**Kick-off: arc welding robot on a floor track**

Our customers weld steel trusses up to 6 m long, clamped on a bench. They want one robot to weld the whole length without anyone moving the work. We will build a six-axis arc welding robot that travels on a floor track beside the bench, 150 a year.

**The work.** Seams lie 0.7 to 1.1 m from the track's centre line and 0.6 to 1.1 m above the floor. The robot needs at least 6 m of working travel, at 0.5 m/s between seams.

**The arm.** It reaches 1.43 m from its vertical axis to the wrist centre. It carries 6 kg, with the centre of mass up to 100 mm in front of the tool flange and 100 mm off its axis. With the carriage standing still, it returns to a taught point within 0.1 mm.

**Welding.** Air-cooled MIG at 350 A. The wire comes on standard 300 mm spools of up to 15 kg, which travel with the robot.

**The site.** The track may take a strip of floor 9 m by 1.2 m; the arm and its lines may swing beyond it. Floors are out of level by up to 10 mm. The installation weighs no more than 1,700 kg without cabinet, welder and wire. The arm stands in spatter and grinding dust, and needs IP54.

**It must fit**
- tools to ISO 9409-1-40-4-M6;
- customers' existing robot stands, with four M16 threads on a 300 mm square, so that the arm can also be used without the track;
- our control cabinet: 220 V single phase, 3 kVA.

**Our shop.** We are a robot builder with a welding and machining shop. Our largest mill takes welded frames up to 1.8 m long, so nothing longer can be machined in one piece.

# The design

**What a 6 m truss asks of the arm**

I start with the loads. The payload's centre lies 88 + 100 mm ahead of the wrist centre and 100 mm off axis, a lever of 213 mm. That gives 6 × 9.81 × 0.213 = 12.5 N m on the wrist's bending axis, and 5.9 N m on the last axis.

For the shoulder I take the arm stretched level. My mass estimates are 24 kg of upper arm at 0.3 m, 25 kg of elbow and wire feeder at 0.62 m, 8 kg of forearm at 0.97 m, 2 kg of wrist at 1.27 m and the payload at 1.46 m. Together they ask about 410 N m of J2. The elbow, J3, needs about 90 N m.

The links follow from the reach: 165 mm out to J2, 620 mm to J3, then 635 mm of forearm on a line 135 mm above J3. 165 + 620 + √(635² + 135²) = 1,434 mm. The arm's foot stands 400 mm off the floor, which puts the shoulder at 840 mm, in the middle of the seams' height. The worst corner is a seam 1.1 m out and 1.1 m up with the torch upright. The wire tip lies 416 mm beyond the wrist centre, so the wrist centre must stand 1,154 mm from J2. The arm gives 1,269 mm.

**Eight metres of track from a 1.8 m mill**

The track is five welded sections of 1.6 m, each milled after welding and joined by pinned splice plates. Each side has two 4 m profile rails, whose joint falls in the middle of a section, so the rails bridge every splice. The beams are 101.6 × 127 mm box tube with a 6.35 mm wall. Doubling the wall would add about 300 kg over 16 m of beam and break the mass limit. The sections stand on M16 levelling screws, nominally 25 mm off the floor.

For the drive I compare a ball screw with a rack. A 40 mm screw 8 m long whirls at about 75 rpm; with a 40 mm lead that is 50 mm/s, a tenth of what we need. The rack wins. A 1 kW servo, a 16:1 planetary gearbox and a 20-tooth pinion of module 3 give 3,000 / 60 / 16 × 0.188 m = 0.59 m/s. Motor torque gives 3.2 × 16 / 0.03 = 1.7 kN before losses; I rate it at 1.5 kN and 0.58 m/s. The rack's teeth face sideways. A felt pinion oils them from an automatic oiler that also feeds the four runner blocks.

Taking twice J2's peak torque as the overturning load, 3 kN m over blocks 410 mm apart puts 3.7 kN on each. They are rated at 38.7 kN.

The cable chain could lie beside the track, but its trough would add 127 mm to a width of 1,080 mm and overrun the strip. It lies between the beams instead, and rises through the open gap between the covers.

**Joints that return to the same place**

At full reach 0.1 mm is 14 arc seconds. A planetary gearbox with 3 arc minutes of play would let the wrist centre wander 1.25 mm, so J1 to J3 get cycloidal reducers and J4 to J6 strain wave units. The reducers' own bearings carry J1 to J4 and J6. J5 has a second bearing in the other cheek of the fork.

| Axis | Motor | Ratio | Needed, N m | Rated, N m |
|---|---|---|---|---|
| J1 | 2 kW | 121 | acceleration only | 600 |
| J2 | 2 kW | 121 | 410 | 600 |
| J3 | 1 kW | 81 | 90 | 205 |
| J4 | 400 W | 1.5 × 50 | 13, with the wrist's own weight | 25 |
| J5 | 100 W | 80 | 13, with the wrist's own weight | 16 |
| J6 | 100 W | 50 | 5.9 | 7 |

On J1, J2 and J4 to J6 the reducer sets the rating: J2's motor alone would give 6.4 × 121 = 774 N m.

I consider putting the J6 motor on its own axis. It is 100 mm long, and pushing the tool out that far raises J5's load to 18 N m, which is too much. Both wrist motors therefore sit in the forearm and drive through toothed belts. J6 goes on through a shaft in the J5 pivot and a pair of mitre gears.

The wire spool could ride on the elbow beside the feeder. Its 15 kg would cost J2 another 91 N m, about half its margin. It hangs on a post on the turret, and a 1.9 m conduit leads the wire up to the feeder.

**Iron below, aluminium above**

Base, turret and upper arm are ductile iron. Base and turret put no load on J2, and the upper arm adds only about 70 N m. Elbow, forearm, covers and wrist body are A356 aluminium, because their weight acts at the long end. At 150 sets a year, sand casting suits all of them; a steel die would mostly stand idle. Castings ask for 1 to 2° of draft, machining stock on the faces, and openings that support the cores. Reducer seats are finished by milling or grinding.

Hubs, shafts and flanges are turned. Plates and the track's covers are laser cut, and folded where needed. Motors, reducers, rails, rack, chain, feeder and torch are bought.

J1 and J2 end on 20 mm pins of soft steel, which bend in a crash and are then renewed. I estimate 234 J at J1 and 161 J at J2, still to be tried.

**Lines through J1 to J4**

The J1 motor stands on its axis, so power and signal cables cannot pass there. They roll round it in a U inside the base. A 32 mm conduit then runs through the hollow upper arm. At J4 a 12 mm bundle passes a tube of 17 mm bore and is gripped only at the front, so 680 mm share 180°, or 265° a metre. Current, gas and feeder lead travel apart in a sleeve behind the arm, clamped at base, turret and feeder.

**Building and servicing it**

The sections are levelled, then pinned, and rails and rack go on. The blocks slide on from the end before the buffer plates close it. Carriage, drive, chain and covers follow. The arm is built from the base up and bolted to the carriage, then gets its posts, feeder and torch. The cells for the arm's encoders come out on a lid in the base's side. J1's grease drain is reached from below, through windows in the carriage, which is awkward.

**Check**

- Payload: met on rated torque. J5 and J6 have under a quarter in hand, and the drag of the torch cable is to be tested.
- Reach: met, 1,434 mm. Seam area: met with the torch upright.
- Travel: met, 6.9 m between the points where the overtravel switch trips and 7.375 m between buffers.
- Track speed: met, 0.58 m/s.
- Return within 0.1 mm: not met on the track; the arm itself is to be tested. The track is coarser, since pinion and rack run with about 0.2 mm of backlash; taught points should be approached from one side. The arm's swings also push a parked carriage through that play, so before release it needs a clamp that grips a guide rail whenever it stands.
- Floor strip: met, 8.08 × 1.08 m, and up to 0.2 m more in length where the cable chain's loop stands out at one end of the travel. The cabinet's plugs stand out another 75 mm at the back, which makes 1.155 m; the welding sleeve swings out further, as the arm's lines may.
- Uneven floor: met, the screws lift a section 10 mm above nominal with thread to spare: gap, sleeper and nut then take 35 + 19 + 15 = 69 mm, and the thread reaches 75 mm.
- Mass: met by estimate, 1,490 kg.
- IP54: to be tested. Seals and gaskets are in place on the arm, but the rack lies in the open gap, where spatter and dust reach its teeth. The carriage must get scrapers that clear them ahead of the pinions, whichever way it runs.
- Tool flange: not met for every tool. A pilot can be no longer than 4 mm, since screw heads lie behind it, and the standard leaves room for longer ones. Before release the flange must be lengthened until its bore is clear to the standard's depth; each millimetre adds about 0.05 N m to J5.
- Foot pattern: met, four 18 mm holes on a 300 mm square. On a stand with a closed top, J1's grease drain can be reached only with the arm unbolted, so it must still be led out to the base's side.
- Supply: to be tested. The motors' ratings add up to 6.6 kW, so 3 kVA is enough only if they don't all work hard together. The load over a welding cycle must be worked out, and the controller must cap it at 3 kVA.
- Welding at 350 A: torch and plug are rated for it; how warm the 95 mm² lead gets in its sleeve is to be tested. Spool: met, the holder takes 18 kg.
- Mill: met, 1.6 m sections.

One other weakness remains. With J2 well back and J3 raised high, elbow or feeder can hit the spool or its guide, so the controller must exclude those poses. The model doesn't yet have the rail clamp, the rack's scrapers, the new grease drain, the lengthened tool flange, the controller's 3 kVA cap or this exclusion of poses.

design.py (build123d, millimetres) builds the pieces and their assembly, and ends with product, the parts list, where each made piece names the folder of its shop programs. Its other words: bodies: what moves as one, the first standing still; joins: how the copies of a body hold; joints: a tree, each at 0 in the pose drawn; stops: copies that meet at the end of a range; loops: pins that close a linkage; couples: gears, screws, belts and cables; cables: drawn only; order: each copy with the way it comes from, and how far; show: about six seconds of the product at work; stands: false if it is held, hung or bolted down; mounted: what a wall, door or bench holds; yearly: how many are made in a year; spec: the ratings, loads, sizes and flows of such a product; drives: what moves each axis; tools: tool points with their payload. Part 1 of 5:

FILE: design.py
"""Six-axis arc welding robot, 6 kg and 1.43 m, on a floor track.

In every link x points forward, y to the robot's left and z up; the origin lies on the link's own axis.
"""

import math
from bisect import bisect
from dataclasses import dataclass, field
from functools import cache
from itertools import accumulate

from build123d import *


# ---------------------------------------------------------------- axes and pose
DECK_Z = 400  # floor to the arm's foot
SHOULDER_X, SHOULDER_Z = 165, 440  # J2 from the middle of the foot
UPPER_ARM = 620  # J2 to J3
ELBOW_RISE = 135  # J3 to the line of J4
FOREARM = 635  # along J4 to the wrist centre
FLANGE_X = 88  # wrist centre to the tool flange
POSE = {"J1": -7.5, "J2": -5, "J3": 15, "J4": 0, "J5": 80, "J6": 25}
LIMITS = {"J1": (-165, 165), "J2": (-75, 135), "J3": (-170, 83), "J4": (-180, 180), "J5": (-130, 130), "J6": (-360, 360)}

WORLD = Location()
BASE = Pos(0, 0, DECK_Z) * Rot(0, 0, -90)
TURRET = BASE * Rot(0, 0, POSE["J1"])
ARM = TURRET * Pos(SHOULDER_X, 0, SHOULDER_Z) * Rot(0, POSE["J2"], 0)
ELBOW = ARM * Pos(0, 0, UPPER_ARM) * Rot(0, POSE["J3"], 0)
ROLL = ELBOW * Pos(0, 0, ELBOW_RISE)
FORE = ROLL * Rot(POSE["J4"], 0, 0)
WRIST = FORE * Pos(FOREARM, 0, 0) * Rot(0, POSE["J5"], 0)
TOOL = WRIST * Rot(POSE["J6"], 0, 0)

# ---------------------------------------------------------------- shop standards
FRONT, BACK, LEFT, RIGHT, UP, DOWN = (1, 0, 0), (-1, 0, 0), (0, 1, 0), (0, -1, 0), (0, 0, 1), (0, 0, -1)
FLIP = Rot(180, 0, 0)
ON_FLOOR = (Align.CENTER, Align.CENTER, Align.MIN)
PITCH = {3: 0.5, 4: 0.7, 5: 0.8, 6: 1, 8: 1.25, 10: 1.5, 12: 1.75, 16: 2}
CLEAR = {3: 3.4, 4: 4.5, 5: 5.5, 6: 6.6, 8: 9, 10: 11, 12: 13.5, 16: 18}
HEAD = {3: 5.5, 4: 7, 5: 8.5, 6: 10, 8: 13, 10: 16, 12: 18, 16: 24}
SOCKET = {3: 2.5, 4: 3, 5: 4, 6: 5, 8: 6, 10: 8, 12: 10, 16: 14}
PLAY = 0.03  # off the diameter of a spigot
TIGHT = 0.01  # off the seat of a pressed ring
LEAD_IN = 0.5
EDGE_BREAK = 0.3  # of cut edges that a hand meets; those that no cutter or tumbler reaches are filed before the coat. It is not drawn
POINT, JIG_POINT = 140, 118  # drill points
DRAFT = 2


def facing(at, way):
    """A place whose z looks out of the metal."""
    return Plane(at, x_dir=LEFT if way[0] else FRONT, z_dir=way).location


def circle_of(place, diameter, count, start=0):
    return [place * Pos(diameter / 2 * math.cos(a), diameter / 2 * math.sin(a)) for a in (math.radians(start + 360 * k / count) for k in range(count))]


def grid_of(place, xs, ys):
    return [place * Pos(x, y) for x in xs for y in ys]


def polar(radius, angle):
    return radius * math.cos(math.radians(angle)), radius * math.sin(math.radians(angle))


def both(size):
    return -size, size


def turned(profile, radius=0):
    """A half section (r, z) revolved about z; a point's third value is the radius that rounds its corner."""
    with BuildPart(mode=Mode.PRIVATE) as piece:
        with BuildSketch(Plane.XZ) as half:
            Polygon(*[p[:2] for p in profile], align=None)
            for r, z, size in (p for p in profile if len(p) == 3):
                fillet(half.vertices().sort_by_distance((r, z, 0))[0], size)
        revolve(axis=Axis.Z)
    return piece.part


def thread(male, d, pitch, start, end):
    return {"male": male, "d": d, "pitch": pitch, "from": [round(v, 3) for v in start], "to": [round(v, 3) for v in end]}


@dataclass(frozen=True)
class Holes:
    """Drilled holes. pitch: tapped to depth; sink: (diameter, depth) of a counterbore; above: raw metal over the face."""
    at: list
    d: float
    depth: float
    through: bool = False
    pitch: float = 0
    sink: tuple = ()
    above: float = 0
    reamed: bool = False
    point: float = POINT

    @property
    def drill(self):
        return round(self.d - self.pitch + 0.01, 1)

    @property
    def drilled(self):
        return self.depth + (0 if self.through else 3 * self.pitch + self.reamed)

    def cutters(self):
        r, core, top = self.d / 2, (self.d if self.reamed else self.drill) / 2, self.above + 0.2
        mouth = [(self.sink[0] / 2, top), (self.sink[0] / 2, -self.sink[1]), (r, -self.sink[1])] if self.sink else [(r, top)]
        if self.through:
            end = [(r, -self.depth - 0.5), (0, -self.depth - 0.5)]
        else:
            end = [(r, -self.depth), (core, -self.depth)] * bool(self.pitch) + [(core, -self.drilled), (0, -self.drilled - core / math.tan(math.radians(self.point / 2)))]
        hole = turned([(0, top), *mouth, *end])
        return [place * hole for place in self.at]

    def screws(self, grip=0, link=WORLD):
        """Where the screws' heads bear."""
        return [link * place * Pos(0, 0, grip - (self.sink[1] if self.sink else 0)) for place in self.at]

    def threads(self):
        return [thread(False, self.d, self.pitch, p.position, (p * Pos(0, 0, -self.depth)).position) for p in self.at]


def tapped(at, d, depth, **more):
    return Holes(at, d, depth, pitch=PITCH[d], **more)


def clearance(at, d, depth, **more):
    return Holes(at, CLEAR[d], depth, through=True, **more)


@dataclass(frozen=True)
class Seat:
    """A round face or bore. fit: a close bore with a lead-in; above: raw metal over the face; cored: the hole that is there already."""
    at: Location
    d: float
    depth: float = 0
    above: float = 0
    fit: bool = False
    cored: float = 0

    def cutters(self):
        r, top = self.d / 2, self.above + 0.2
        mouth = [(r, top), (r, 0)] * bool(self.above and self.fit) + ([(r + LEAD_IN, 0), (r, -LEAD_IN)] if self.fit else [(r, top)])
        if self.fit and not self.above:
            mouth = [(r + LEAD_IN + top, top), (r, -LEAD_IN)]
        return [self.at * turned([(0, top), *mouth, (r, -self.depth), (0, -self.depth)])]


@dataclass(frozen=True)
class Spigot:
    """An outside round, milled down from its end. stock: the raw metal round it."""
    at: Location
    d: float
    depth: float
    stock: float

    def cutters(self):
        r, raw = self.d / 2, self.d / 2 + self.stock
        return [self.at * turned([(r, 0.2), (raw, 0.2), (raw, -self.depth), (r, -self.depth)])]


@dataclass(frozen=True)
class Pocket:
    """A milled flat or pocket with round corners."""
    at: Location
    length: float
    width: float
    depth: float = 0
    above: float = 0
    radius: float = 9

    def cutters(self):
        with BuildPart(mode=Mode.PRIVATE) as room:
            with BuildSketch(Plane.XY.offset(-self.depth)):
                RectangleRounded(self.length, self.width, self.radius)
            extrude(amount=self.depth + self.above + 0.2)
        return [self.at * room.part]


def zero_marks(*places):
    """Drilled spots, one on each side of a joint, that lie in line at its zero. They tell which turn of the motor the encoder counts from"""
    return Holes(list(places), 3, 1, above=2, point=JIG_POINT)


def plate(length, width, thickness, radius=3):
    """A flat blank on z = 0."""
    with BuildPart(mode=Mode.PRIVATE) as blank:
        with BuildSketch():
            RectangleRounded(length, width, radius) if radius else Rectangle(length, width)
        extrude(amount=thickness)
    return blank.part


def bushing(outside, inside):
    """A turned piece from its outer and inner contours, both (r, z) with z rising."""
    return turned(outside + (inside or [(0, outside[0][1]), (0, outside[-1][1])])[::-1])


def shaft(*steps):
    """An outer contour from steps (diameter, from, to), with a lead-in on each free corner."""
    return stepped(steps, 1)


def bore(*steps, sharp=None):
    """An inner contour from steps (diameter, from, to), with a lead-in on each mouth but that at sharp."""
    return stepped(steps, -1, sharp)


def stepped(steps, side, sharp=None):
    points = []
    for k, (d, *ends) in enumerate(steps):
        for way, z in zip((1, -1), ends):
            step = side * (d - steps[k - way][0]) / 2 if 0 <= k - way < len(steps) else LEAD_IN * 2
            lead = min(LEAD_IN, 0.3 * (ends[1] - ends[0])) * (step > LEAD_IN and z != sharp)
            points += [(d / 2 - side * lead, z), (d / 2, z + way * lead)][::way] if lead else [(d / 2, z)]
    return points


def machine(*features):
    """Cuts faces, seats and holes into the piece that is being built."""
    for feature in features:
        add(feature.cutters(), mode=Mode.SUBTRACT)


def threads_of(features):
    return [one for f in features if isinstance(f, Holes) and f.pitch for one in f.threads()]


@dataclass(frozen=True)
class Folded:
    """Sheet bent along x. corners: (y, z) of the middle of its thickness."""
    corners: list
    thickness: float
    radius: float
    length: float

    def solid(self):
        with BuildPart(mode=Mode.PRIVATE) as sheet:
            with BuildSketch(Plane.YZ):
                with BuildLine():
                    FilletPolyline(*self.corners, radius=self.radius + self.thickness / 2)
                trace(line_width=self.thickness)
            extrude(amount=self.length / 2, both=True)
        return sheet.part


# ---------------------------------------------------------------- lofted links
def section(x, y0, y1, z0, z1, n, mid, slope, side):
    """The outline across x: y0 to y1 wide at height mid, z0 to z1 high. n: 2 an ellipse, 6 nearly square. Both halves lean in by slope."""
    y, half, edges = (y0 + y1) / 2, (y1 - y0) / 2, []
    for high in (z1 - mid, z0 - mid):
        lean = min(slope * abs(high), 0.6 * half)
        turns = [k * math.pi / 400 for k in range(401)]
        rise = [abs(math.sin(t)) ** (2 / n) if 0 < k < 400 else 0 for k, t in enumerate(turns)]
        fine = [Vector(x, y + (half - lean * r) * math.copysign(abs(math.cos(t)) ** (2 / n), math.cos(t)), mid + high * r) for t, r in zip(turns, rise)]
        run = [0, *accumulate((b - a).length for a, b in zip(fine, fine[1:]))]
        spots = [(bisect(run, s := run[-1] * k / 12) - 1, s) for k in range(1, 12)]
        points = [fine[0], *(fine[i] + (fine[i + 1] - fine[i]) * ((s - run[i]) / (run[i + 1] - run[i])) for i, s in spots), fine[-1]]
        ways = [Vector(0, -lean, way * high).normalized() * (run[-1] / 12) for way in (1, -1)]
        edges.append(Edge.make_spline(points, ways, parameters=list(range(13)), scale=False))
    return Wire([edges[side < 0], Edge.make_line((x, y0, mid), (x, y1, mid))] if side else edges)


def rounded(row, depth, how):
    """Rows that close an end over depth: a "dome", a barrel about "y" or "z", or "flat" with an edge of that radius."""
    x, y0, y1, z0, z1, n, mid = row
    y, out = (y0 + y1) / 2, []
    for f in (0.12, 0.2, 0.3, 0.4, 0.5, 0.6, 0.7, 0.8, 0.87, 0.93, 0.97, 0.99, 1):
        fy, fz = {"dome": (f, f), "y": (1, f), "z": (f, 1 - (1 - f) ** 4 * 1.3), "flat": (1, 1)}[how]
        edge = abs(depth) * (1 - f) * (how == "flat")
        out.append((x + depth * (1 - math.sqrt(1 - f * f)), y + (y0 - y) * fy + edge, y + (y1 - y) * fy - edge, mid + (z0 - mid) * fz + edge, mid + (z1 - mid) * fz - edge, n, mid))
    return out


def even(rows):
    """Rows at even steps, on curves that pass through the given ones and never overshoot them."""
    steps = [math.hypot(b[0] - a[0], max(abs(v - u) for u, v in zip(a[1:5], b[1:5]))) for a, b in zip(rows, rows[1:])]
    rates = [[(v - u) / h for u, v in zip(a, b)] for a, b, h in zip(rows, rows[1:], steps)]
    slopes = [rates[0], *([2 * p * q / (p + q) if p * q > 0 else 0 for p, q in zip(a, b)] for a, b in zip(rates, rates[1:])), rates[-1]]
    out, count = [], min(max(round(sum(steps) / 15), 20), 40)
    for i in range(count):
        s, k = i * sum(steps) / (count - 1), 0
        while k < len(steps) - 1 and s > steps[k]:
            s, k = s - steps[k], k + 1
        t, h = s / steps[k], steps[k]
        out.append([(1 + 2 * t) * (1 - t) ** 2 * a + t * (1 - t) ** 2 * h * p + t * t * (3 - 2 * t) * b + t * t * (t - 1) * h * q for a, b, p, q in zip(rows[k], rows[k + 1], slopes[k], slopes[k + 1])])
    return out


def lofted(rows, start=None, end=None, side=0, mid=0, at=Plane.XY):
    """A smooth solid along x through rows (x, y0, y1, z0, z1, n), with draft from the parting at z = mid. start, end: (depth, how) closes that end."""
    rows = [(*row, mid) for row in rows]
    for way, how in ((1, start), (-1, end)):
        first, rest = (rows[0], rows[1:]) if way > 0 else (rows[-1], rows[-2::-1])
        rows = ((rounded(first, way * how[0], how[1]) if how else [first]) + rest)[::way]
    rows = even(rows)
    near = [(rows[max(k - 1, 0)], rows[min(k + 1, len(rows) - 1)]) for k in range(len(rows))]
    steep = [min(math.hypot(1, max(abs(b[1] - a[1]), abs(b[2] - a[2])) / (b[0] - a[0])), 4) for a, b in near]
    return Solid.make_loft([at * section(*row, math.tan(math.radians(DRAFT)) * s, side) for row, s in zip(rows, steep)])


def drafted(place, length, width, radius, height, back=0):
    """A rounded pad that narrows by the draft as it rises from place, and as it sinks by back."""
    with BuildPart(mode=Mode.PRIVATE) as pad:
        for rise in (height, -back)[:1 + bool(back)]:
            for z in (0, rise):
                less = abs(z) * math.tan(math.radians(DRAFT))
                with BuildSketch(Plane.XY.offset(z)):
                    RectangleRounded(length - 2 * less, width - 2 * less, radius - less)
            loft()
    return place * pad.part


def window(place, length, width, radius, depth):
    """The room of an opening, from place inward."""
    return Pocket(place, length, width, depth, 0, radius).cutters()[0]


UPRIGHT_PARTED_ACROSS = Plane(origin=(0, 0, 0), x_dir=UP, z_dir=LEFT)  # rows: z, x0, x1, y0, y1
UPRIGHT_PARTED_ALONG = Plane(origin=(0, 0, 0), x_dir=UP, z_dir=BACK)  # rows: z, y0, y1, half depths
LYING_PARTED_ACROSS = Plane(origin=(0, 0, 0), x_dir=FRONT, z_dir=LEFT)  # rows: x, half heights, y0, y1


# ================================================================ standard parts
CLIP_T, CLIP_TAB = 2.4, 10
BUSH_RIB = 0.4
LUG_W, LUG_T, LUG_BARREL, LUG_END = 9.5, 1.7, (5.5, 8), 18.25  # ring terminal, 6 mm2, M5
WRIST_SHAFT, KEY_CHAMFER = 8, 0.2
WRIST_KEY, SLEEVE_KEY = (3, 3, 10, 1.8), (5, 3, 16, 1.9)  # DIN 6885: width, height, length, depth of the shaft's keyway


@dataclass(frozen=True)
class StudClamp:
    """A band round one cable, or round two that lie one over the other. rise: from its seat to the first cable's middle."""
    cables: tuple
    band: float
    wall: float
    rise: float
    stud: int
    stud_l: float

    @property
    def heights(self):
        return [self.rise + k * (sum(self.cables) / 2 + 1) for k in range(len(self.cables))]

    @property
    def threads(self):
        return [thread(True, self.stud, PITCH[self.stud], (0, 0, 0), (0, 0, -self.stud_l))]


POWER_D, SIGNAL_D, TORCH_CABLE_D = 22, 16, 28
CONDUIT_D, BUNDLE_D = 32, 32  # the conduit up the arm is 26 inside, for cables of 13 and 11; the welding sleeve is 29 inside, for lines of 18, 8 and 6
HARNESS_TIE, CONDUIT_CLAMP, BUNDLE_CLAMP = StudClamp((POWER_D, SIGNAL_D), 9, 1.2, 13, 6, 8), StudClamp((CONDUIT_D,), 15, 3, 24, 8, 10), StudClamp((BUNDLE_D,), 20, 3, 26, 8, 10)


@cache
def make_cap_screw(d, length):
    tip, head = min(0.12 * d, 0.6), HEAD[d] / 2
    with BuildPart() as screw:
        add(turned([(0, -length), (d / 2 - tip, -length), (d / 2, tip - length), (d / 2, 0), (head, 0), (head, 0.9 * d), (head - 0.09 * d, d), (0, d)]))
        with BuildSketch(Plane.XY.offset(d)):
            RegularPolygon(SOCKET[d] / 2, 6, major_radius=False)
        extrude(amount=-0.55 * d, mode=Mode.SUBTRACT)
    return screw.part


@cache
def make_button_screw(d, length):
    with BuildPart() as screw:
        add(turned([(0, -length), (0.4 * d, -length), (d / 2, 0.1 * d - length), (d / 2, 0), (0.875 * d, 0), (0.875 * d, 0.08 * d), (0.72 * d, 0.42 * d, 0.5 * d), (0.36 * d, 0.55 * d), (0, 0.55 * d)]))
        with BuildSketch(Plane.XY.offset(0.55 * d)):
            RegularPolygon(d / 3, 6, major_radius=False)
        extrude(amount=-0.35 * d, mode=Mode.SUBTRACT)
    return screw.part


@cache
def make_set_screw(d, length):
    with BuildPart() as screw:
        add(turned([(0, -length), (0.38 * d, -length), (d / 2, 0.12 * d - length), (d / 2, 0), (0, 0)]))
        with BuildSketch():
            RegularPolygon(d / 4, 6, major_radius=False)
        extrude(amount=-0.4 * length, mode=Mode.SUBTRACT)
    return screw.part


@cache
def make_ring(bore, outside, width):
    """A washer, spacer or sleeve."""
    with BuildPart() as ring:
        Cylinder(outside / 2, width, align=ON_FLOOR)
        Hole(bore / 2)
    return ring.part


@cache
def make_cable_bush(hole, inside, length):
    """Its collar lies on z = 0; two barbed ribs grip the hole."""
    r = hole / 2
    ribs = [spot for z in (-length, -length / 2) for spot in ((r, z), (r + BUSH_RIB, z + length / 3), (r, z + length / 3))]
    with BuildPart() as bush:
        add(turned([(inside / 2, -length), *ribs, (r, 0), (r + 3, 0), (r + 3, 3, 1.2), (inside / 2, 3, 1.2) if inside else (0, 3)]))
    return bush.part


@cache
def make_earth_lug():
    """The lead leaves along +x."""
    d, length = LUG_BARREL
    with BuildPart() as lug:
        Cylinder(LUG_W / 2, LUG_T, align=ON_FLOOR)
        Box(LUG_END - length + 1, d, LUG_T, align=(Align.MIN, Align.CENTER, Align.MIN))
        with Locations(facing((LUG_END - length, 0, d / 2 + 0.1), FRONT)):
            Cylinder(d / 2, length, align=ON_FLOOR)
        Cylinder(2.65, 2 * LUG_T, mode=Mode.SUBTRACT)
    return lug.part


def keyway(d, z, key):
    """In a shaft along z, on its +x side."""
    width, _, length, depth = key
    return Pocket(facing((d / 2, 0, z), FRONT), width, length, depth, radius=width / 2 - TIGHT)


def key_seat(way):
    return way.at * Pos(0, 0, -way.depth) * Rot(0, 0, 90)


@cache
def make_key(width, height, length):
    with BuildPart() as key:
        with BuildSketch():
            SlotOverall(length, width)
        extrude(amount=height)
        chamfer(key.faces().sort_by(Axis.Z)[0].edges() + key.faces().sort_by(Axis.Z)[-1].edges(), KEY_CHAMFER)
    return key.part


@cache
def make_stud_clamp(c):
    """The cables run along x."""
    with BuildPart() as clamp:
        add(turned([(0, -c.stud_l), (0.4 * c.stud, -c.stud_l), (c.stud / 2, 0.1 * c.stud - c.stud_l), (c.stud / 2, 0), (0.75 * c.stud, 0), (0.75 * c.stud, c.rise), (0, c.rise)]))
        for more, reach, mode in ((c.wall, c.band, Mode.ADD), (0, 2 * c.band, Mode.SUBTRACT)):
            for d, z in zip(c.cables, c.heights):
                with Locations(facing((0, 0, z), FRONT)):
                    Cylinder(d / 2 + more, reach, mode=mode)
    return clamp.part


@cache
def make_v_ring(d, section, width):
    """Its back lies on z = 0. It is stretched onto the shaft, and its lip presses on a face at width."""
    r = d / 2 - BUSH_RIB / 2
    with BuildPart() as ring:
        add(turned([(r + a * section, b * (width + BUSH_RIB)) for a, b in ((0, 0), (0.7, 0), (0.7, 0.48), (0.35, 0.56), (1, 0.9), (0.9, 1), (0, 0.66))]))
    return ring.part


@cache
def make_nut(d, flats, height):
    with BuildPart() as nut:
        with BuildSketch():
            RegularPolygon(flats / 2, 6, major_radius=False)
            Circle(d / 2, mode=Mode.SUBTRACT)
        extrude(amount=height)
    return nut.part


@cache
def make_p_clip(bore, band):
    """The screw goes through the tab at the origin; the cable runs along x."""
    with BuildPart() as clip:
        with Locations(facing((0, -bore / 2 - CLIP_TAB, bore / 2 + CLIP_T), FRONT)):
            Cylinder(bore / 2 + CLIP_T, band)
        with Locations((0, band / 2, 0)):
            Box(band, bore / 2 + CLIP_TAB + band / 2, CLIP_T, align=(Align.CENTER, Align.MAX, Align.MIN))
        with Locations(facing((0, -bore / 2 - CLIP_TAB, bore / 2 + CLIP_T), FRONT)):
            Cylinder(bore / 2, band, mode=Mode.SUBTRACT)
        Cylinder(CLEAR[6] / 2, 2 * CLIP_T, mode=Mode.SUBTRACT)
    return clip.part


@cache
def make_dowel(d, length):
    with BuildPart() as pin:
        Cylinder(d / 2, length, align=ON_FLOOR)
        chamfer(pin.edges().filter_by(GeomType.CIRCLE), d / 10)
    return pin.part


@cache
def make_diamond_pin(d, length):
    """Its upper half is relieved along x."""
    with BuildPart() as pin:
        add(make_dowel(d, length))
        with BuildSketch(Plane.XY.offset(length / 2)):
            Circle(d)
            Polygon((0.36 * d, 0), (0, 0.75 * d), (-0.36 * d, 0), (0, -0.75 * d), mode=Mode.SUBTRACT)
        extrude(amount=length / 2, mode=Mode.SUBTRACT)
    return pin.part


@cache
def make_spring_pin(d, length):
    with BuildPart() as pin:
        add(turned([(0.3 * d, 0), (0.44 * d, 0), (d / 2, d / 6), (d / 2, length - d / 6), (0.44 * d, length), (0.3 * d, length)]))
        Box(d, 0.12 * d, length, align=(Align.MIN, Align.CENTER, Align.MIN), mode=Mode.SUBTRACT)
    return pin.part


@cache
def make_o_ring(bore, cord):
    with BuildPart() as ring:
        Torus((bore + cord) / 2, cord / 2)
    return ring.part


@cache
def make_shaft_seal(d, outside, width):
    """Air side on z = 0."""
    r, room = d / 2, (outside - d) / 2
    case = [(0.93, 0), (1, 0.1), (1, 0.9), (0.93, 1), (0.76, 1), (0.72, 0.95), (0.72, 0.28)]
    lip = [(0.3, 0.28), (0.25, 0.42), (0.36, 0.6), (0.36, 0.88), (0.23, 0.95), (0, 0.72), (0.2, 0.28), (0.22, 0)]
    with BuildPart() as seal:
        add(turned([(r + a * room, b * width) for a, b in case] + [(r + a * width, b * width) for a, b in lip]))
    return seal.part


@cache
def make_bearing_inner(bore, outside, width):
    r, land = bore / 2, bore / 2 + 0.32 * (outside - bore) / 2
    with BuildPart() as ring:
        add(turned([(r + 0.3, 0), (land, 0), (land, width), (r + 0.3, width), (r, width - 0.3), (r, 0.3)]))
    return ring.part


@cache
def make_bearing_outer(bore, outside, width):
    """The outer ring, with its balls and seals."""
    r, land, inner = outside / 2, outside / 2 - 0.3 * (outside - bore) / 2, bore / 2 + 0.32 * (outside - bore) / 2 + 0.04
    with BuildPart() as ring:
        add(turned([(land, 0), (r - 0.3, 0), (r, 0.3), (r, width - 0.3), (r - 0.3, width), (land, width), (land, width - 0.3), (inner, width - 0.3), (inner, 0.3), (land, 0.3)]))
    return ring.part


# ================================================================ servo motors: flange face on z = 0, shaft along +z, plugs toward +y (the smallest has flat ones, toward -x)
# Flanges and shafts are the standard ones; the lengths are those of short robot motors
@dataclass(frozen=True)
class Servo:
    name: str
    side: float
    flange: float
    pilot: float
    pilot_l: float
    circle: float
    screw: int
    screws: int
    shaft: float
    shaft_l: float
    key: float
    stator_l: float
    brake_l: float
    length: float
    plug: float
    grams: int

    def bolts(self, place):
        return circle_of(place, self.circle, self.screws, 45)

    @property
    def end_thread(self):
        return tapped([Pos(0, 0, self.shaft_l)], 6, 14)

    @property
    def power_plug(self):
        """Where the lead leaves the plug, toward the tail."""
        return Pos(0, 0.47 * self.side + 0.7 * self.plug, -self.stator_l - 2.2 * self.plug)

    @property
    def encoder_plug(self):
        return Pos(0, 0.14 * self.side, -self.length - 0.6 * self.plug)

    @property
    def flat_plugs(self):
        """Where the power lead and the encoder's leave, toward the flange."""
        return [Pos(-0.47 * self.side - FLAT_PLUG[0] / 4, 0, z) for z in (FLAT_PLUG[2] + 2 - self.stator_l, -self.brake_l - 1)]


FLAT_PLUG = (16, 10, 12)
BIG_SERVO = Servo("AC servo motor 2 kW 220 V, 6.4 N m, 130 flange, 24 V brake, 23-bit absolute encoder", 130, 10, 110, 5, 145, 8, 4, 22, 45, 6, 125, 142, 168, 24, 8600)
MID_SERVO = Servo("AC servo motor 1 kW 220 V, 3.2 N m, 80 flange, 24 V brake, 23-bit absolute encoder", 80, 8, 70, 3, 90, 6, 4, 19, 35, 6, 90, 116, 140, 16, 3400)
ROLL_SERVO = Servo("AC servo motor 400 W 220 V, 1.27 N m, 60 flange, 24 V brake, 23-bit absolute encoder", 60, 7, 50, 3, 70, 5, 4, 14, 25, 5, 68, 94, 114, 12, 1600)
WRIST_SERVO = Servo("AC servo motor 100 W 220 V, 0.32 N m, 40 flange, 24 V brake, 23-bit absolute encoder", 40, 5, 30, 2.5, 46, 4, 2, WRIST_SHAFT, 19, WRIST_KEY[0], 58, 84, 100, 0, 620)


def flat_plug(lead):
    return lead * Pos(FLAT_PLUG[0] / 4, 0, -FLAT_PLUG[2]) * plate(*FLAT_PLUG, radius=2)


def servo_section(m):
    """Square, ribbed, with a flute over each flange screw."""
    with BuildSketch(mode=Mode.PRIVATE) as shape:
        Rectangle(0.94 * m.side, 0.94 * m.side)
        chamfer(shape.vertices(), 0.12 * m.side)
        with PolarLocations(m.circle / 2, 4, 45):
            Circle(HEAD[m.screw] / 2 + 0.03 * m.side, mode=Mode.SUBTRACT)
        with PolarLocations(0.47 * m.side, 4):
            with GridLocations(1, 0.2 * m.side, 1, 3):
                Rectangle(0.04 * m.side, 0.04 * m.side, mode=Mode.SUBTRACT)
    return shape.sketch


@cache
def make_servo_stator(m):
    with BuildPart() as stator:
        with BuildSketch() as flange:
            Rectangle(m.side, m.side)
            chamfer(flange.vertices(), 0.08 * m.side)
        extrude(amount=-m.flange)
        extrude(Pos(0, 0, -m.flange) * servo_section(m), amount=m.stator_l - m.flange, dir=DOWN)
        Cylinder((m.pilot - PLAY) / 2, m.pilot_l, align=ON_FLOOR)
        if m.plug:  # keyed power and brake plug, right-angled
            with Locations((0, 0.44 * m.side, 0.6 * m.plug - m.stator_l)):
                Box(1.15 * m.plug, 0.03 * m.side + 1.2 * m.plug, 1.15 * m.plug, align=(Align.CENTER, Align.MIN, Align.CENTER))
            with Locations(m.power_plug):
                Cylinder(0.42 * m.plug, 2.4 * m.plug, align=ON_FLOOR)
        else:
            add(flat_plug(m.flat_plugs[0]))
        with Locations((0, 0, -m.stator_l + 6)):  # room of the rotor
            Cylinder(0.26 * m.side + 0.4, m.stator_l - 6 - 1.5 * m.flange, align=ON_FLOOR, mode=Mode.SUBTRACT)
        Cylinder(m.shaft / 2 + 0.04, 3 * m.length, mode=Mode.SUBTRACT)
        machine(clearance(m.bolts(WORLD), m.screw, m.flange))
    return stator.part


@cache
def make_servo_brake(m):
    with BuildPart() as brake:
        extrude(Pos(0, 0, -m.stator_l) * servo_section(m), amount=m.brake_l - m.stator_l, dir=DOWN)
        with Locations((0, 0, -m.stator_l - 4)):  # room of the friction disc
            Cylinder(0.3 * m.side + 0.5, 3.2, mode=Mode.SUBTRACT)
        Cylinder(m.shaft / 2 + 0.5, 3 * m.length, mode=Mode.SUBTRACT)
    return brake.part


@cache
def make_servo_encoder(m):
    r = 0.34 * m.side
    with BuildPart() as cap:
        add(turned([(0, -m.length), (r - 0.03 * m.side, -m.length, 0.04 * m.side), (r, -m.brake_l), (r - 3, -m.brake_l), (r - 4, 4 - m.length), (0, 4 - m.length)]))
        if m.plug:  # keyed encoder plug
            with Locations(m.encoder_plug):
                Cylinder(0.4 * m.plug + 1, 0.6 * m.plug + 1, align=ON_FLOOR)
        else:
            add(flat_plug(m.flat_plugs[1]))
    return cap.part


@cache
def make_servo_rotor(m):
    r, core, disc, code = m.shaft / 2, 0.26 * m.side, -m.stator_l - 4, -m.brake_l - 4
    front, rear = -1.5 * m.flange - 0.05, 6.05 - m.stator_l
    with BuildPart() as rotor:
        add(turned([(0, m.shaft_l), (r - 0.5, m.shaft_l), (r, m.shaft_l - 0.5), (r, front), (core, front), (core, rear), (r, rear), (r, disc + 1.4), (0.3 * m.side, disc + 1.4),
                    (0.3 * m.side, disc - 1.4), (r, disc - 1.4), (r, code), (0.2 * m.side, code), (0.2 * m.side, code - 1), (0, code - 1)]))
        with Locations((r, 0, (m.shaft_l + m.pilot_l) / 2 + 1)):
            Box(m.key - 1, m.key, m.shaft_l - m.pilot_l - 8)
        if m.shaft > 15:
            machine(m.end_thread)
    return rotor.part


def keyway_top(d, key):
    return d / 2 + key / 2 - 0.2


def keyed_bore(d, key, depth):
    """A bore with its keyway, from z = 0 upward."""
    with BuildPart(mode=Mode.PRIVATE) as room:
        Cylinder(d / 2, depth, align=ON_FLOOR)
        Box(keyway_top(d, key), key + PLAY, depth, align=(Align.MIN, Align.CENTER, Align.MIN))
    return room.part


# ================================================================ RV reducers: output face on z = 0, motor toward +z
@dataclass(frozen=True)
class Cycloid:
    name: str
    ratio: int
    servo: Servo
    outside: float
    spigot: float
    length: float
    flange: tuple
    circle: float
    screw: int
    output: float
    output_circle: float
    output_screw: int
    seal: tuple
    motor_z: float
    gear_l: float
    plug_circle: float
    grams: tuple

    def case_bolts(self, place):
        return circle_of(place, self.circle, 12, 15)

    def output_bolts(self, place):
        return circle_of(place, self.output_circle, 9)

    @property
    def output_threads(self):
        return tapped(self.output_bolts(facing((0, 0, 0), DOWN)), self.output_screw, 20)

    @property
    def case_ring(self):
        return self.spigot - 3, 2

    @property
    def output_ring(self):
        """It lies inside the circle of screws."""
        return self.output_circle - 22, 2


BIG_RV = Cycloid("RV cycloidal reducer size 60, 121 to 1, 600 N m, with its main bearings and input gear", 121, BIG_SERVO, 183, 151, 66, (22, 42), 168, 8, 132, 92, 10, (35, 52, 7), 90, 80, 140, (3600, 4900, 260))
SMALL_RV = Cycloid("RV cycloidal reducer size 25, 81 to 1, 245 N m, with its main bearings and input gear", 81, MID_SERVO, 133, 113, 62, (22, 40), 123, 5, 94, 62, 8, (30, 47, 7), 110, 93, 92, (1500, 2200, 240))
GROOVE_W, GROOVE_D = 2.7, 1.6  # for a 2 mm cord


@cache
def make_rv_case(g):
    r, (low, high), ring = (g.spigot - PLAY) / 2, g.flange, g.length - 12
    inner, pins = g.output / 2 + 0.05, g.output / 2 - 7
    with BuildPart() as case:
        add(turned([(inner, 6), (r, 6), (r, low), (g.outside / 2 - 1, low), (g.outside / 2, low + 1), (g.outside / 2, high - 1), (g.outside / 2 - 1, high), (r, high),
                    (r, ring - GROOVE_W / 2), (r - GROOVE_D, ring - GROOVE_W / 2), (r - GROOVE_D, ring + GROOVE_W / 2), (r, ring + GROOVE_W / 2), (r, g.length - 1), (r - 1, g.length),
                    (inner, g.length), (inner, g.length - 14), (pins, g.length - 20), (pins, 26), (inner, 20)]))  # two angular contact races, the ring of pins between them
        machine(clearance(g.case_bolts(Pos(0, 0, high)), g.screw, high - low))
    return case.part


@cache
def make_rv_carrier(g):
    r, hole, ring, discs = (g.output - PLAY) / 2, g.seal[0] / 2 + 1.5, sum(g.output_ring) / 2, g.output / 2 - 7.3
    with BuildPart() as carrier:
        add(turned([(hole, 0), (ring - GROOVE_W / 2, 0), (ring - GROOVE_W / 2, GROOVE_D), (ring + GROOVE_W / 2, GROOVE_D), (ring + GROOVE_W / 2, 0), (r - 0.5, 0), (r, 0.5),
                    (r, 19.9), (discs, 26.1), (discs, g.length - 20.1), (r, g.length - 13.9), (r, g.length - 1), (hole, g.length - 1)]))  # with its cranks and cycloid discs
        machine(g.output_threads)
    return carrier.part


@cache
def make_rv_input_gear(g):
    """In the motor's coordinates."""
    m, hub, start = g.servo, g.seal[0] / 2, g.servo.pilot_l + 1
    with BuildPart() as gear:
        add(turned([(CLEAR[6] / 2, start), (hub, start), (hub, m.shaft_l + 18), (9, m.shaft_l + 24), (9, g.gear_l - 10), (11, g.gear_l - 9), (11, g.gear_l), (CLEAR[6] / 2, g.gear_l)]))
        add(keyed_bore(m.shaft, m.key, m.shaft_l), mode=Mode.SUBTRACT)
    return gear.part


def reducer_seat(g, place, room):
    """What a housing offers an RV reducer at place (its output face), in two lists: from the reducer's side, and from the motor's."""
    m = g.servo
    face, motor = place * Pos(0, 0, g.flange[1]) * FLIP, place * Pos(0, 0, g.motor_z)
    floor = face * Pos(0, 0, -room)
    wall = g.motor_z - g.flange[1] - room
    return ([Seat(face, g.spigot, g.length - g.flange[1] + 3, fit=True, cored=0), Seat(floor, g.seal[1], g.seal[2] + 1, fit=True), Seat(floor * Pos(0, 0, -g.seal[2] - 1), g.seal[0] + 5, wall - g.seal[2]),
             tapped(g.case_bolts(face), g.screw, g.screw + 9)],
            [Seat(motor, m.pilot, m.pilot_l + 1, fit=True), tapped(m.bolts(motor), m.screw, 12 if m.screw > 6 else 14), Holes(circle_of(motor, g.plug_circle, 2), 8, 10, pitch=1),
             Holes(circle_of(motor, g.plug_circle, 2), 7, wall, through=True)])


def output_port(at, wall):
    """A grease port in the piece on a reducer's output. It opens into the carrier's bore, so fresh grease from the motor's side drives the old through the gearing and out"""
    return Holes([at], 8, wall, through=True, pitch=1)


# ================================================================ base: ductile iron
FOOT, FOOT_T, FOOT_HOLES, LUG = 340, 20, 300, 112
DRUM_R, DRUM_H, DRUM_WALL = 149, 130, 8
PEDESTAL_Z, PEDESTAL_T = 80, 18  # carries the J1 reducer's output
BOX_X, BOX_L, BOX_W, BOX_H = -215, 131, 184, 100  # connector box
BOX_WINDOW, BOX_WINDOW_Z = (144, 64), 54
STOCK = 3
STOP_BLOCK, STOP_BLOCK_AT, STOP_BLOCK_BOLTS = (32, 84, 40), Pos(-206, 0, BOX_H), grid_of(WORLD, [4], both(28))  # carries J1's stop pin
CELL_FACE, CELL_WINDOW, CELL_LID = facing((-167, 90, 62), LEFT), (64, 46), (84, 68, 3.04)  # the encoders' cells come out through the box's side, on their lid
CELL_WINDOW_R, CELL_LID_BOLTS = 9, grid_of(WORLD, both(36), both(28))
J1_V_RING, V_RING_Z = (285, 6, 8), DRUM_H - 6  # on a step of the rim
BASE_FLOOR, LOOP_FLOOR_R, LOOP_START = 9, 124, 95  # the harness is tied down where its loop begins
J1_MARK = Rot(0, 0, 135)
BOX_FACE = facing((BOX_X, 0, BOX_WINDOW_Z), BACK)
BOX_BOLTS = grid_of(BOX_FACE, both(81), (-28, 0, 28))
J1_REDUCER = Pos(0, 0, PEDESTAL_Z)
BASE_EARTH = Pos(-192, 62, BOX_H) * Rot(0, 0, 180)
BASE_FOOT_HOLES = clearance(grid_of(Pos(0, 0, FOOT_T), both(FOOT_HOLES / 2), both(FOOT_HOLES / 2)), 16, FOOT_T, above=2)
BASE_OUTPUT_HOLES = clearance(BIG_RV.output_bolts(facing((0, 0, PEDESTAL_Z - PEDESTAL_T), DOWN)), 10, PEDESTAL_T + STOCK + 3)
BASE_TIE_THREAD = tapped([Rot(0, 0, LOOP_START) * Pos(LOOP_FLOOR_R, 0, BASE_FLOOR) * Rot(0, 0, 90)], HARNESS_TIE.stud, BASE_FLOOR, through=True, above=1)
BASE_CLAMP_THREAD = tapped([Pos(-196, -74, BOX_H + 2) * Rot(0, 0, 155)], BUNDLE_CLAMP.stud, BUNDLE_CLAMP.stud_l + 2, above=1, point=JIG_POINT)
CELL_LID_THREADS = tapped([CELL_FACE * at for at in CELL_LID_BOLTS], 4, 9.5, point=JIG_POINT)
BASE_PORT = output_port(facing((0, 0, PEDESTAL_Z - PEDESTAL_T), DOWN), PEDESTAL_T)  # it is reached through the windows of saddle and deck
BASE_DRILLED = [BASE_FOOT_HOLES, BASE_TIE_THREAD, BASE_CLAMP_THREAD, CELL_LID_THREADS, BASE_PORT, zero_marks(J1_MARK * facing((DRUM_R - 2.5, 0, V_RING_Z - 8), FRONT))]
BASE_EARTH_THREAD = tapped([BASE_EARTH], 5, 9)
BASE_PLATE_THREADS = tapped(BOX_BOLTS, 5, 10)
STOP_BLOCK_THREADS = tapped([STOP_BLOCK_AT * at for at in STOP_BLOCK_BOLTS], 12, BOX_H - BOX_WINDOW_Z - BOX_WINDOW[1] / 2, through=True)
BASE_PIN, BASE_PINS = (8, 24), grid_of(WORLD, both(155), both(112))  # locating holes
BASE_PIN_HOLES = Holes([at * FLIP for at in BASE_PINS], 8.02, FOOT_T + 2, through=True, reamed=True)
BASE_SEAT = Seat(Pos(0, 0, PEDESTAL_Z + 3), BIG_RV.output, 3, fit=True)
BASE_CUTS = [
    Pocket(facing((-20, 0, 0), DOWN), 440, 380, above=2 * STOCK, radius=20), BASE_PIN_HOLES,
    Seat(facing((0, 0, PEDESTAL_Z - PEDESTAL_T), DOWN), 112, above=STOCK), BASE_OUTPUT_HOLES,
    Seat(Pos(0, 0, DRUM_H), 2 * DRUM_R + 10, above=STOCK, cored=2 * DRUM_R - 40), Spigot(Pos(0, 0, DRUM_H) * Rot(0, 0, 180), J1_V_RING[0], DRUM_H - V_RING_Z, 5),
    Seat(Pos(0, 0, PEDESTAL_Z + 3), 164, above=STOCK), BASE_SEAT, *[Seat(at, 34, above=2) for at in BASE_FOOT_HOLES.at],
    Pocket(BASE_EARTH * Pos(12, 0), 44, 22, above=2), BASE_EARTH_THREAD, Pocket(BOX_FACE, BOX_W + 30, BOX_H + 40, above=8), BASE_PLATE_THREADS,
    Pocket(STOP_BLOCK_AT * Pos(14, 0), 76, STOP_BLOCK[1] + 4, above=2), STOP_BLOCK_THREADS,
    Pocket(CELL_FACE * Pos(-6, -6), 100, 86, above=5), Pocket(CELL_FACE, *CELL_WINDOW, CELL_FACE.position.Y - BOX_WINDOW[0] / 2 + 2, radius=CELL_WINDOW_R)]


@cache
def base_outside():
    with BuildPart() as base:
        add(turned([(0, -STOCK), (DRUM_R + 5, -STOCK), (DRUM_R + 4.5, 12, 3), (DRUM_R, 14, 3), (DRUM_R - 3, DRUM_H + STOCK), (0, DRUM_H + STOCK)]))
        add(drafted(Pos(BOX_X - 2 * STOCK + BOX_L / 2, 0, -STOCK), BOX_L, BOX_W + 6, 8, BOX_H + STOCK + 2))
        fillet([edge for edge in base.edges(Select.NEW) if edge.bounding_box().max.Z > 0], 4)
        with Locations(*grid_of(Pos(0, 0, -STOCK), both((FOOT - LUG) / 2), both((FOOT - LUG) / 2))):
            add(drafted(WORLD, LUG, LUG, 20, FOOT_T + STOCK + 2))
    return base.part


@cache
def base_rooms():
    """The room of the harness, open at the top and through the box, and the hollow under the pedestal."""
    inside, top, under = DRUM_R - DRUM_WALL, PEDESTAL_Z + 3 + STOCK, PEDESTAL_Z - PEDESTAL_T - STOCK
    with BuildPart() as room:
        add(turned([(0, top), (75, top, 3), (86, BASE_FLOOR, 8), (inside, BASE_FLOOR, 8), (inside - 3, DRUM_H + 40), (0, DRUM_H + 40)]))
        add(window(BOX_FACE * Pos(0, 0, 40), *BOX_WINDOW, 10, 40 - BOX_X - 105))
    return room.part, turned([(0, under), (67, under, 8), (77, -STOCK), (76, -30), (0, -30)])


@cache
def make_base():
    with BuildPart() as base:
        add(base_outside())
        add(base_rooms(), mode=Mode.SUBTRACT)
        machine(*BASE_CUTS, *BASE_DRILLED)
    return base.part


# ================================================================ stops
# J1 and J2 stop on pins of soft steel, which bend in a crash and are then renewed. At full speed and reach J1 brings 234 J and J2 161; at 450 N m they bend a pin 30 and 21 degrees.
# A pin gives way under 630 N m at most, so no more than 28 kN reach the dog and 35 kN the upper arm's lug. J3's pin is hard: the drive's 7.2 kN bend it to 250 MPa.
STOP_PIN_D, STOP_PIN_L = 20, 70
STOP_PIN = shaft((STOP_PIN_D - PLAY, 0, STOP_PIN_L)), []
STOP_PIN_THREAD = tapped([Pos(0, 0, STOP_PIN_L)], 6, 10, point=JIG_POINT)  # for a puller


@dataclass(frozen=True)
class Stop:
    """A lug that is cast on the upper arm meets a cushioned pin beyond each end of the controller's range."""
    radius: float
    pin: float
    depth: float
    sleeve: tuple  # bore, outside, length; it is stretched onto the pin
    lug: tuple  # along its way, across it, and to its tip
    gap: float  # from the lug's tip to the face that carries the pins
    tight: float  # off the pins' holes

    @property
    def margin(self):
        return math.degrees(math.asin((self.lug[0] + self.sleeve[1]) / 2 / self.radius)) + 2.5

    @property
    def pin_l(self):
        return self.depth + self.sleeve[2]

    def holes(self, places):
        return Holes(places, self.pin - self.tight, self.depth, reamed=True)


J2_STOP, J3_STOP = Stop(111, STOP_PIN_D, 40, (19.5, 36, 30), (32, 30, 34), 18, 0), Stop(83, 16, 36, (15.5, 30, 24), (28, 24, 38), 4, 0.03)
J2_BOSS_R = 21  # round a stop pin


@cache
def make_stop_pin():
    with BuildPart() as pin:
        add(bushing(*STOP_PIN))
        machine(STOP_PIN_THREAD)
    return pin.part


# ================================================================ turret: ductile iron
RIM_R, RIM_Z, RIM_TOP = 166, 132, 166
TIER_R, TIER_TOP = 149, 214
WELL_R = 89  # round the J1 motor
RING_R, RING_Y = 113, 20  # round the J2 reducer
TURRET_WALL = 8
PEDESTAL_ROWS = [(150, 58, 140, -76, 76, 3), (185, 48, 154, -92, 94, 3.5), (220, 48, 165, -98, 104, 4), (262, 56, 184, -92, 108, 4), (300, 72, 210, -82, 116, 4),
                 (335, 90, 238, -64, 104, 4), (380, 96, 266, -44, 60, 4), (425, 104, 268, -34, 16, 4)]
PEDESTAL_ROOM_ROWS = [(158, 76, 128, -58, 58, 3), (190, 58, 146, -83, 86, 3.5), (220, 58, 156, -89, 95, 4), (262, 66, 174, -83, 99, 4), (296, 76, 186, -74, 94, 4)]
TURRET_WINDOW, WINDOW_PLUG_X, WINDOW_PLUG_T = (facing((195, 14, 216), FRONT), 46, 28, 10), 163, 10
POST_X, POST_Y, POST_PAD, POST_PAD_Z = -112, 140, (44, 52), 184  # a pad on each side: the left for the wire post, the right for the sleeve post
POST_FOOT, POST_HOLES_Z = Pos(POST_X, 0, 189) * Rot(0, -15, 0), both(11)  # the posts lean back, so that a spool of 300 clears the motors
J1_FLANGE_Z, J1_FLANGE_D, J1_COLLAR_D, J1_COLLAR_CIRCLE = 136, 184, 222, 204
J2_OUTPUT_Y = -82
J2_AXIS = Pos(SHOULDER_X, 0, SHOULDER_Z)
J2_REDUCER = J2_AXIS * facing((0, J2_OUTPUT_Y, 0), LEFT)
J2_FACE_Y, J2_MOTOR_Y = J2_OUTPUT_Y + BIG_RV.flange[1], J2_OUTPUT_Y + BIG_RV.motor_z
BIG_RV_ROOM = BIG_RV.length - BIG_RV.flange[1] + 3
J2_STOPS = [J2_AXIS * Pos(x, 0, z) for z, x in (polar(J2_STOP.radius, LIMITS["J2"][0] - J2_STOP.margin), polar(J2_STOP.radius, LIMITS["J2"][1] + J2_STOP.margin))]
DOG, DOG_HOLES, DOG_X, DOG_SLOT = (42, 18, 36), 9, 159, 10  # J1's stop dog: length, width, height; its holes from the middle; 28 kN press the wall of its slot with 200 MPa
J1_DOG = facing((DOG_X, 0, RIM_Z + DOG_SLOT), DOWN) * Rot(0, 0, 90)
LOOP_R, LOOP_END, TIE_WEB = 127, 15, (20, 12, 171)  # the harness hangs from a web where its loop ends: width, thickness, underside
CONDUIT_HOLE, CONDUIT_BUSH = facing((128, -83, 272), RIGHT), (40, CONDUIT_D, 8)
LEAD_HOLE, LEAD_BUSH = facing((112, 104, 250), LEFT), (30, 0, 7)
LEAD_WAYS = [(9, -6, 0), (9, 6, 0), (6, 0, 8.5), (6, 0, -8.5)]  # through the lead bush: diameter and place

J2_SEAT, J2_MOTOR_SEAT = reducer_seat(BIG_RV, J2_REDUCER, BIG_RV_ROOM)
J2_STOP_HOLES = J2_STOP.holes([at * facing((0, J2_FACE_Y, 0), RIGHT) for at in J2_STOPS])
TURRET_COLLAR_THREADS = tapped(circle_of(facing((0, 0, J1_FLANGE_Z), DOWN), J1_COLLAR_CIRCLE, 12), 8, 14)
J1_DOG_THREADS = tapped(grid_of(J1_DOG, both(DOG_HOLES), [0]), 8, 12)
TURRET_TIE_THREAD = tapped([Rot(0, 0, LOOP_END) * facing((LOOP_R, 0, TIE_WEB[2]), DOWN) * Rot(0, 0, 90)], HARNESS_TIE.stud, TIE_WEB[1], through=True, above=1)
TURRET_DRILLED = [TURRET_TIE_THREAD, zero_marks(J1_MARK * facing((RIM_R, 0, RIM_Z + 8), FRONT), J2_AXIS * Pos(0, J2_FACE_Y + 8, RING_R - 1))]
J1_FLANGE_SEAT = Seat(facing((0, 0, J1_FLANGE_Z), DOWN), J1_FLANGE_D, 36, fit=True, cored=2 * WELL_R - 2)
POST_THREADS = {way: tapped([POST_FOOT * facing((0, way[1] * POST_Y, z), way) for z in POST_HOLES_Z], 8, 17) for way in (LEFT, RIGHT)}
TURRET_CUTS = [
    Seat(facing((0, 0, RIM_Z), DOWN), 2 * RIM_R + 10, above=2 * STOCK, cored=2 * WELL_R - 10), Seat(facing((0, 0, RIM_Z), DOWN), J1_COLLAR_D + 16, J1_FLANGE_Z - RIM_Z, cored=2 * WELL_R - 10),
    J1_FLANGE_SEAT, TURRET_COLLAR_THREADS, Pocket(facing((DOG_X + 4, 0, RIM_Z), DOWN), DOG[1] + 8 + 2 * PLAY, DOG[0] + 2 * PLAY, DOG_SLOT, radius=4), J1_DOG_THREADS,
    *[Seat(at, 2 * J2_BOSS_R + 4, above=30) for at in J2_STOP_HOLES.at],
    Seat(J2_AXIS * facing((0, J2_FACE_Y, 0), RIGHT), 2 * RING_R + 6, above=30, cored=BIG_RV.spigot - 8), *J2_SEAT, J2_STOP_HOLES, Seat(CONDUIT_HOLE, CONDUIT_BUSH[0] + 8, above=16), Seat(CONDUIT_HOLE, CONDUIT_BUSH[0], 21),
    Seat(J2_AXIS * facing((0, J2_MOTOR_Y, 0), LEFT), 178, above=STOCK + 3), *J2_MOTOR_SEAT, Seat(LEAD_HOLE, LEAD_BUSH[0] + 8, above=10), Seat(LEAD_HOLE, LEAD_BUSH[0], 16),
    *[Pocket(facing((POST_X, way[1] * POST_Y, POST_PAD_Z), way), *POST_PAD, above=STOCK) for way in POST_THREADS], *POST_THREADS.values()]

@cache
def turret_outside():
    shoulder, face, pocket = J2_AXIS * facing((0, 0, 0), LEFT), J2_FACE_Y - STOCK, J2_FACE_Y + BIG_RV_ROOM - STOCK
    with BuildPart() as turret:
        add(turned([(0, RIM_Z - 2 * STOCK), (RIM_R, RIM_Z - 2 * STOCK), (RIM_R, RIM_TOP - 3, 12), (TIER_R + 2, RIM_TOP, 2), (TIER_R - 2, TIER_TOP - 2, 14), (0, TIER_TOP + 4)]))
        for side in (1, -1):  # draft of the underside
            split(bisect_by=Plane((0, 0, RIM_Z - STOCK - 2.5), z_dir=(0, side * 0.02, 1)))
        add(lofted(PEDESTAL_ROWS, at=UPRIGHT_PARTED_ACROSS))
        add(shoulder * turned([(0, face), (RING_R - 1.5, face), (RING_R, 0), (RING_R - 1, RING_Y, 10), (0, RING_Y)]))
        with Locations(*[at * facing((0, 0, 0), LEFT) for at in J2_STOPS]):  # bosses of the stop pins
            add(turned([(0, face), (J2_BOSS_R, face), (J2_BOSS_R + 1.5, 0), (J2_BOSS_R + 1, 12, 8), (0, 12)]))
        add(shoulder * turned([(0, J2_MOTOR_Y + STOCK), (91, J2_MOTOR_Y + STOCK, 3), (95, RING_Y + 1), (120, 32, 20), (136, 66, 60), (141, 140), (0, 140)]), mode=Mode.SUBTRACT)  # scoop under the motor
        add(shoulder * turned([(0, pocket), (BIG_RV.spigot / 2 - 4, pocket, 4), (BIG_RV.spigot / 2 - 2, -100), (0, -100)]), mode=Mode.SUBTRACT)
        for way in (LEFT, RIGHT):  # pads of the posts
            add(drafted(facing((POST_X, way[1] * 40, POST_PAD_Z), way), *POST_PAD, 10, POST_Y + STOCK - 40))
    return turret.part


@cache
def turret_room():
    """The harness's way up, the motor's well and the front window, joined by the print below."""
    outside, roof = TIER_R - TURRET_WALL, TIER_TOP - TURRET_WALL - 1
    with BuildPart() as room:
        add(lofted(PEDESTAL_ROOM_ROWS, end=(16, "flat"), at=UPRIGHT_PARTED_ACROSS))
        add(turned([(0, 95), (outside + 1, 95), (outside - 2, roof, 8), (0, roof)]))
        add(turned([(0, RIM_Z - STOCK), (114, RIM_Z - STOCK), (114, 158, 4), (WELL_R + 11, 172, 6), (WELL_R + 9, 320), (0, 320)]), mode=Mode.SUBTRACT)  # wall of the well
        add(window(Rot(0, 0, LOOP_END) * facing((TIER_R + 4, 0, TIE_WEB[2] + TIE_WEB[1] / 2), FRONT), *TIE_WEB[:2], 4, 60), mode=Mode.SUBTRACT)
        add(turned([(0, 100), (WELL_R, 100), (WELL_R, 334), (0, 338)]))
        add(window(*TURRET_WINDOW, 60))
    return room.part


@cache
def make_turret():
    with BuildPart() as turret:
        add(turret_outside())
        add(turret_room(), mode=Mode.SUBTRACT)
        machine(*TURRET_CUTS, *TURRET_DRILLED)
    return turret.part


@cache
def make_window_plug():
    _, length, width, radius = TURRET_WINDOW
    with BuildPart() as plug:
        add(Pos(0, 0, -WINDOW_PLUG_T) * plate(length + BUSH_RIB, width + BUSH_RIB, WINDOW_PLUG_T, radius))
        chamfer(plug.edges().filter_by(Plane.XY), 1)
    return plug.part


@cache
def make_lead_bush():
    with BuildPart() as bush:
        add(make_cable_bush(*LEAD_BUSH))
        for d, x, y in LEAD_WAYS:
            with Locations((x, y)):
                Hole(d / 2)
    return bush.part


# ================================================================ upper arm: ductile iron
LOWER_HUB_R, UPPER_HUB_R = 92, 68
ARM_ROWS = [(-LOWER_HUB_R, -116, -75, -LOWER_HUB_R, LOWER_HUB_R, 6), (15, -122, -75, -91, 91, 6), (60, -146, -77, -78, 78, 5), (105, -169, -86, -61, 61, 4.5), (210, -168, -88, -51, 51, 4.5),
            (320, -169, -82, -47, 47, 4.5), (410, -166, -75, -45, 45, 4.5), (475, -151, -66, -45, 45, 4.5), (540, -126, -56, -52, 52, 5), (595, -106, -55, -66, 66, 6),
            (UPPER_ARM + UPPER_HUB_R, -100, -55, -UPPER_HUB_R, UPPER_HUB_R, 6)]
ARM_ROOM_ROWS = [(62, -148, -96, -58, 58, 4), (108, -161, -98, -53, 53, 4.5), (210, -161, -95, -44, 44, 4.5), (320, -162, -89, -40, 40, 4.5), (410, -159, -82, -38, 38, 4.5),
                 (475, -143, -73, -38, 38, 4.5), (552, -120, -68, -40, 40, 4.5)]
ARM_WINDOWS = [(facing((0, -200, 85), RIGHT), 42, 80, 19, 80), (facing((0, -200, 514), RIGHT), 42, 92, 19, 95)]  # the lower one opens into the hub's recess
J3_OUTPUT_Y = -62
J3_AXIS = Pos(0, 0, UPPER_ARM)
HUB_PLATE, SPOT_FACE = {"J2": 18, "J3": 16}, 2
J2_LUG = facing((0, J2_FACE_Y - J2_STOP.gap - J2_STOP.lug[2] / 2, J2_STOP.radius), FRONT)
J3_LUG = facing((0, J3_OUTPUT_Y + SMALL_RV.flange[1] - J3_STOP.gap - J3_STOP.lug[2] / 2, UPPER_ARM - J3_STOP.radius + 1), FRONT)
ARM_CLAMPS = [facing((0, y + CONDUIT_CLAMP.rise, z), RIGHT) * Rot(0, 0, 90) for y, z in ((-148, 72), (-122, 490))]  # behind the windows

HUB_RECESSES = [(facing((0, J2_OUTPUT_Y - HUB_PLATE["J2"] - SPOT_FACE, 0), RIGHT), 116), (J3_AXIS * facing((0, J3_OUTPUT_Y - HUB_PLATE["J3"] - SPOT_FACE, 0), RIGHT), 84)]

LOWER_HUB_HOLES = clearance(BIG_RV.output_bolts(HUB_RECESSES[0][0]), 10, HUB_PLATE["J2"] + SPOT_FACE, sink=(18, SPOT_FACE))
UPPER_HUB_HOLES = clearance(SMALL_RV.output_bolts(HUB_RECESSES[1][0]), 8, HUB_PLATE["J3"] + SPOT_FACE, sink=(15, SPOT_FACE))
HUB_PORTS = [output_port(at, wall + SPOT_FACE) for (at, _), wall in zip(HUB_RECESSES, HUB_PLATE.values())]
ARM_DRAINS = Holes([facing((0, -55, z), LEFT) for z in (88, 506)], 8, 46, through=True)  # behind the windows
ARM_CLAMP_THREADS = tapped([at * Pos(0, 0, SPOT_FACE) for at in ARM_CLAMPS], CONDUIT_CLAMP.stud, CONDUIT_CLAMP.stud_l + 2 + SPOT_FACE, sink=(18, SPOT_FACE))
ARM_MARKS = zero_marks(Pos(0, J2_LUG.position.Y + 9, J2_STOP.radius + J2_STOP.lug[1] / 2), facing((0, J3_LUG.position.Y + 10, J3_LUG.position.Z - J3_STOP.lug[1] / 2), DOWN))
ARM_SEATS = [Seat(facing((0, J2_OUTPUT_Y + 3, 0), LEFT), BIG_RV.output, 3, fit=True), Seat(J3_AXIS * facing((0, J3_OUTPUT_Y + 3, 0), LEFT), SMALL_RV.output, 3, fit=True)]
J3_LUG_TIP = Seat(facing((0, J3_LUG.position.Y + J3_STOP.lug[2] / 2 - 1, J3_LUG.position.Z), LEFT), 40, above=STOCK + 2)  # the casting is gated here
ARM_CUTS = [J3_LUG_TIP, Seat(ARM_SEATS[0].at, 2 * LOWER_HUB_R + 4, above=6), Seat(ARM_SEATS[1].at, 2 * UPPER_HUB_R + 2, above=6), *ARM_SEATS, LOWER_HUB_HOLES, UPPER_HUB_HOLES, *HUB_PORTS, ARM_CLAMP_THREADS]


@cache
def upper_arm_outside():
    with BuildPart() as arm:
        add(lofted(ARM_ROWS, start=(LOWER_HUB_R, "y"), end=(UPPER_HUB_R, "y"), at=UPRIGHT_PARTED_ALONG))
        add(drafted(facing((0, -85, J2_STOP.radius + 1), FRONT), 22, 40, 6, 38, 38))  # the foot of the J2 lug spreads its load over the wall
        for at, (length, width, height) in ((J2_LUG, J2_STOP.lug), (J3_LUG, J3_STOP.lug)):
            add(drafted(at, height, width, 5, length / 2, length / 2))
    return arm.part


@cache
def upper_arm_rooms():
    """The hollow of the shank with the recess round the lower hub's screws, and the recess of the upper hub."""
    lower, upper = (at * turned([(0, 0), (d / 2, 0, 2), (d / 2, 70), (0, 70)]) for at, d in HUB_RECESSES)
    with BuildPart() as room:
        add(lofted(ARM_ROOM_ROWS, start=(34, "dome"), end=(40, "dome"), at=UPRIGHT_PARTED_ALONG))
        for opening in ARM_WINDOWS:  # the conduit runs in at one and out at the other
            add(window(*opening))
        add(lower)
        add([at * turned([(0, -29), (9, -29), (8, SPOT_FACE), (0, SPOT_FACE)]) for at in ARM_CLAMPS], mode=Mode.SUBTRACT)  # bosses of the conduit's clamps
    return room.part, upper


@cache
def make_upper_arm():
    with BuildPart() as arm:
        add(upper_arm_outside())
        add(upper_arm_rooms(), mode=Mode.SUBTRACT)
        machine(*ARM_CUTS, ARM_DRAINS, ARM_MARKS)
    return arm.part


# ================================================================ elbow housing: aluminium
BARREL_R = 80
ELBOW_TOP = 192
ELBOW_ROWS = [(-BARREL_R, -BARREL_R, BARREL_R, -27, 52, 6), (30, -78, 81, -27, 56, 6), (70, -63, 79, -31, 64, 6), (105, -55, 75, -50, 72, 6), (135, -55, 75, -56, 76, 6), (ELBOW_TOP + 2 * STOCK, -55, 75, -56, 78, 6)]
ELBOW_ROOM_ROWS = [(64, -46, 62, 4, 55, 4), (85, -42, 58, 3, 59, 4), (110, -30, 44, 3, 63, 4), (168, -28, 36, 3, 65, 4)]
ROLL_SEAT_X, CASE_X = 70, -50
ROLL_CORE_D = 64
J3_REDUCER = facing((0, J3_OUTPUT_Y, 0), LEFT)
J3_FACE_Y, J3_MOTOR_Y = J3_OUTPUT_Y + SMALL_RV.flange[1], J3_OUTPUT_Y + SMALL_RV.motor_z
SMALL_RV_ROOM = 48
J3_STOPS = [Pos(x, 0, z) for x, z in (polar(J3_STOP.radius, LIMITS["J3"][1] - 90 + J3_STOP.margin), polar(J3_STOP.radius, LIMITS["J3"][0] - 90 - J3_STOP.margin))]
ROOT_R = 63  # of the forearm's flange and its hub
# hollow strain wave unit, size 20
ROLL_OD, ROLL_FLANGE, ROLL_CIRCLE, ROLL_BODY, ROLL_DEPTH, ROLL_OUT_Z = 95, 8, 84, 74, 25.5, 19
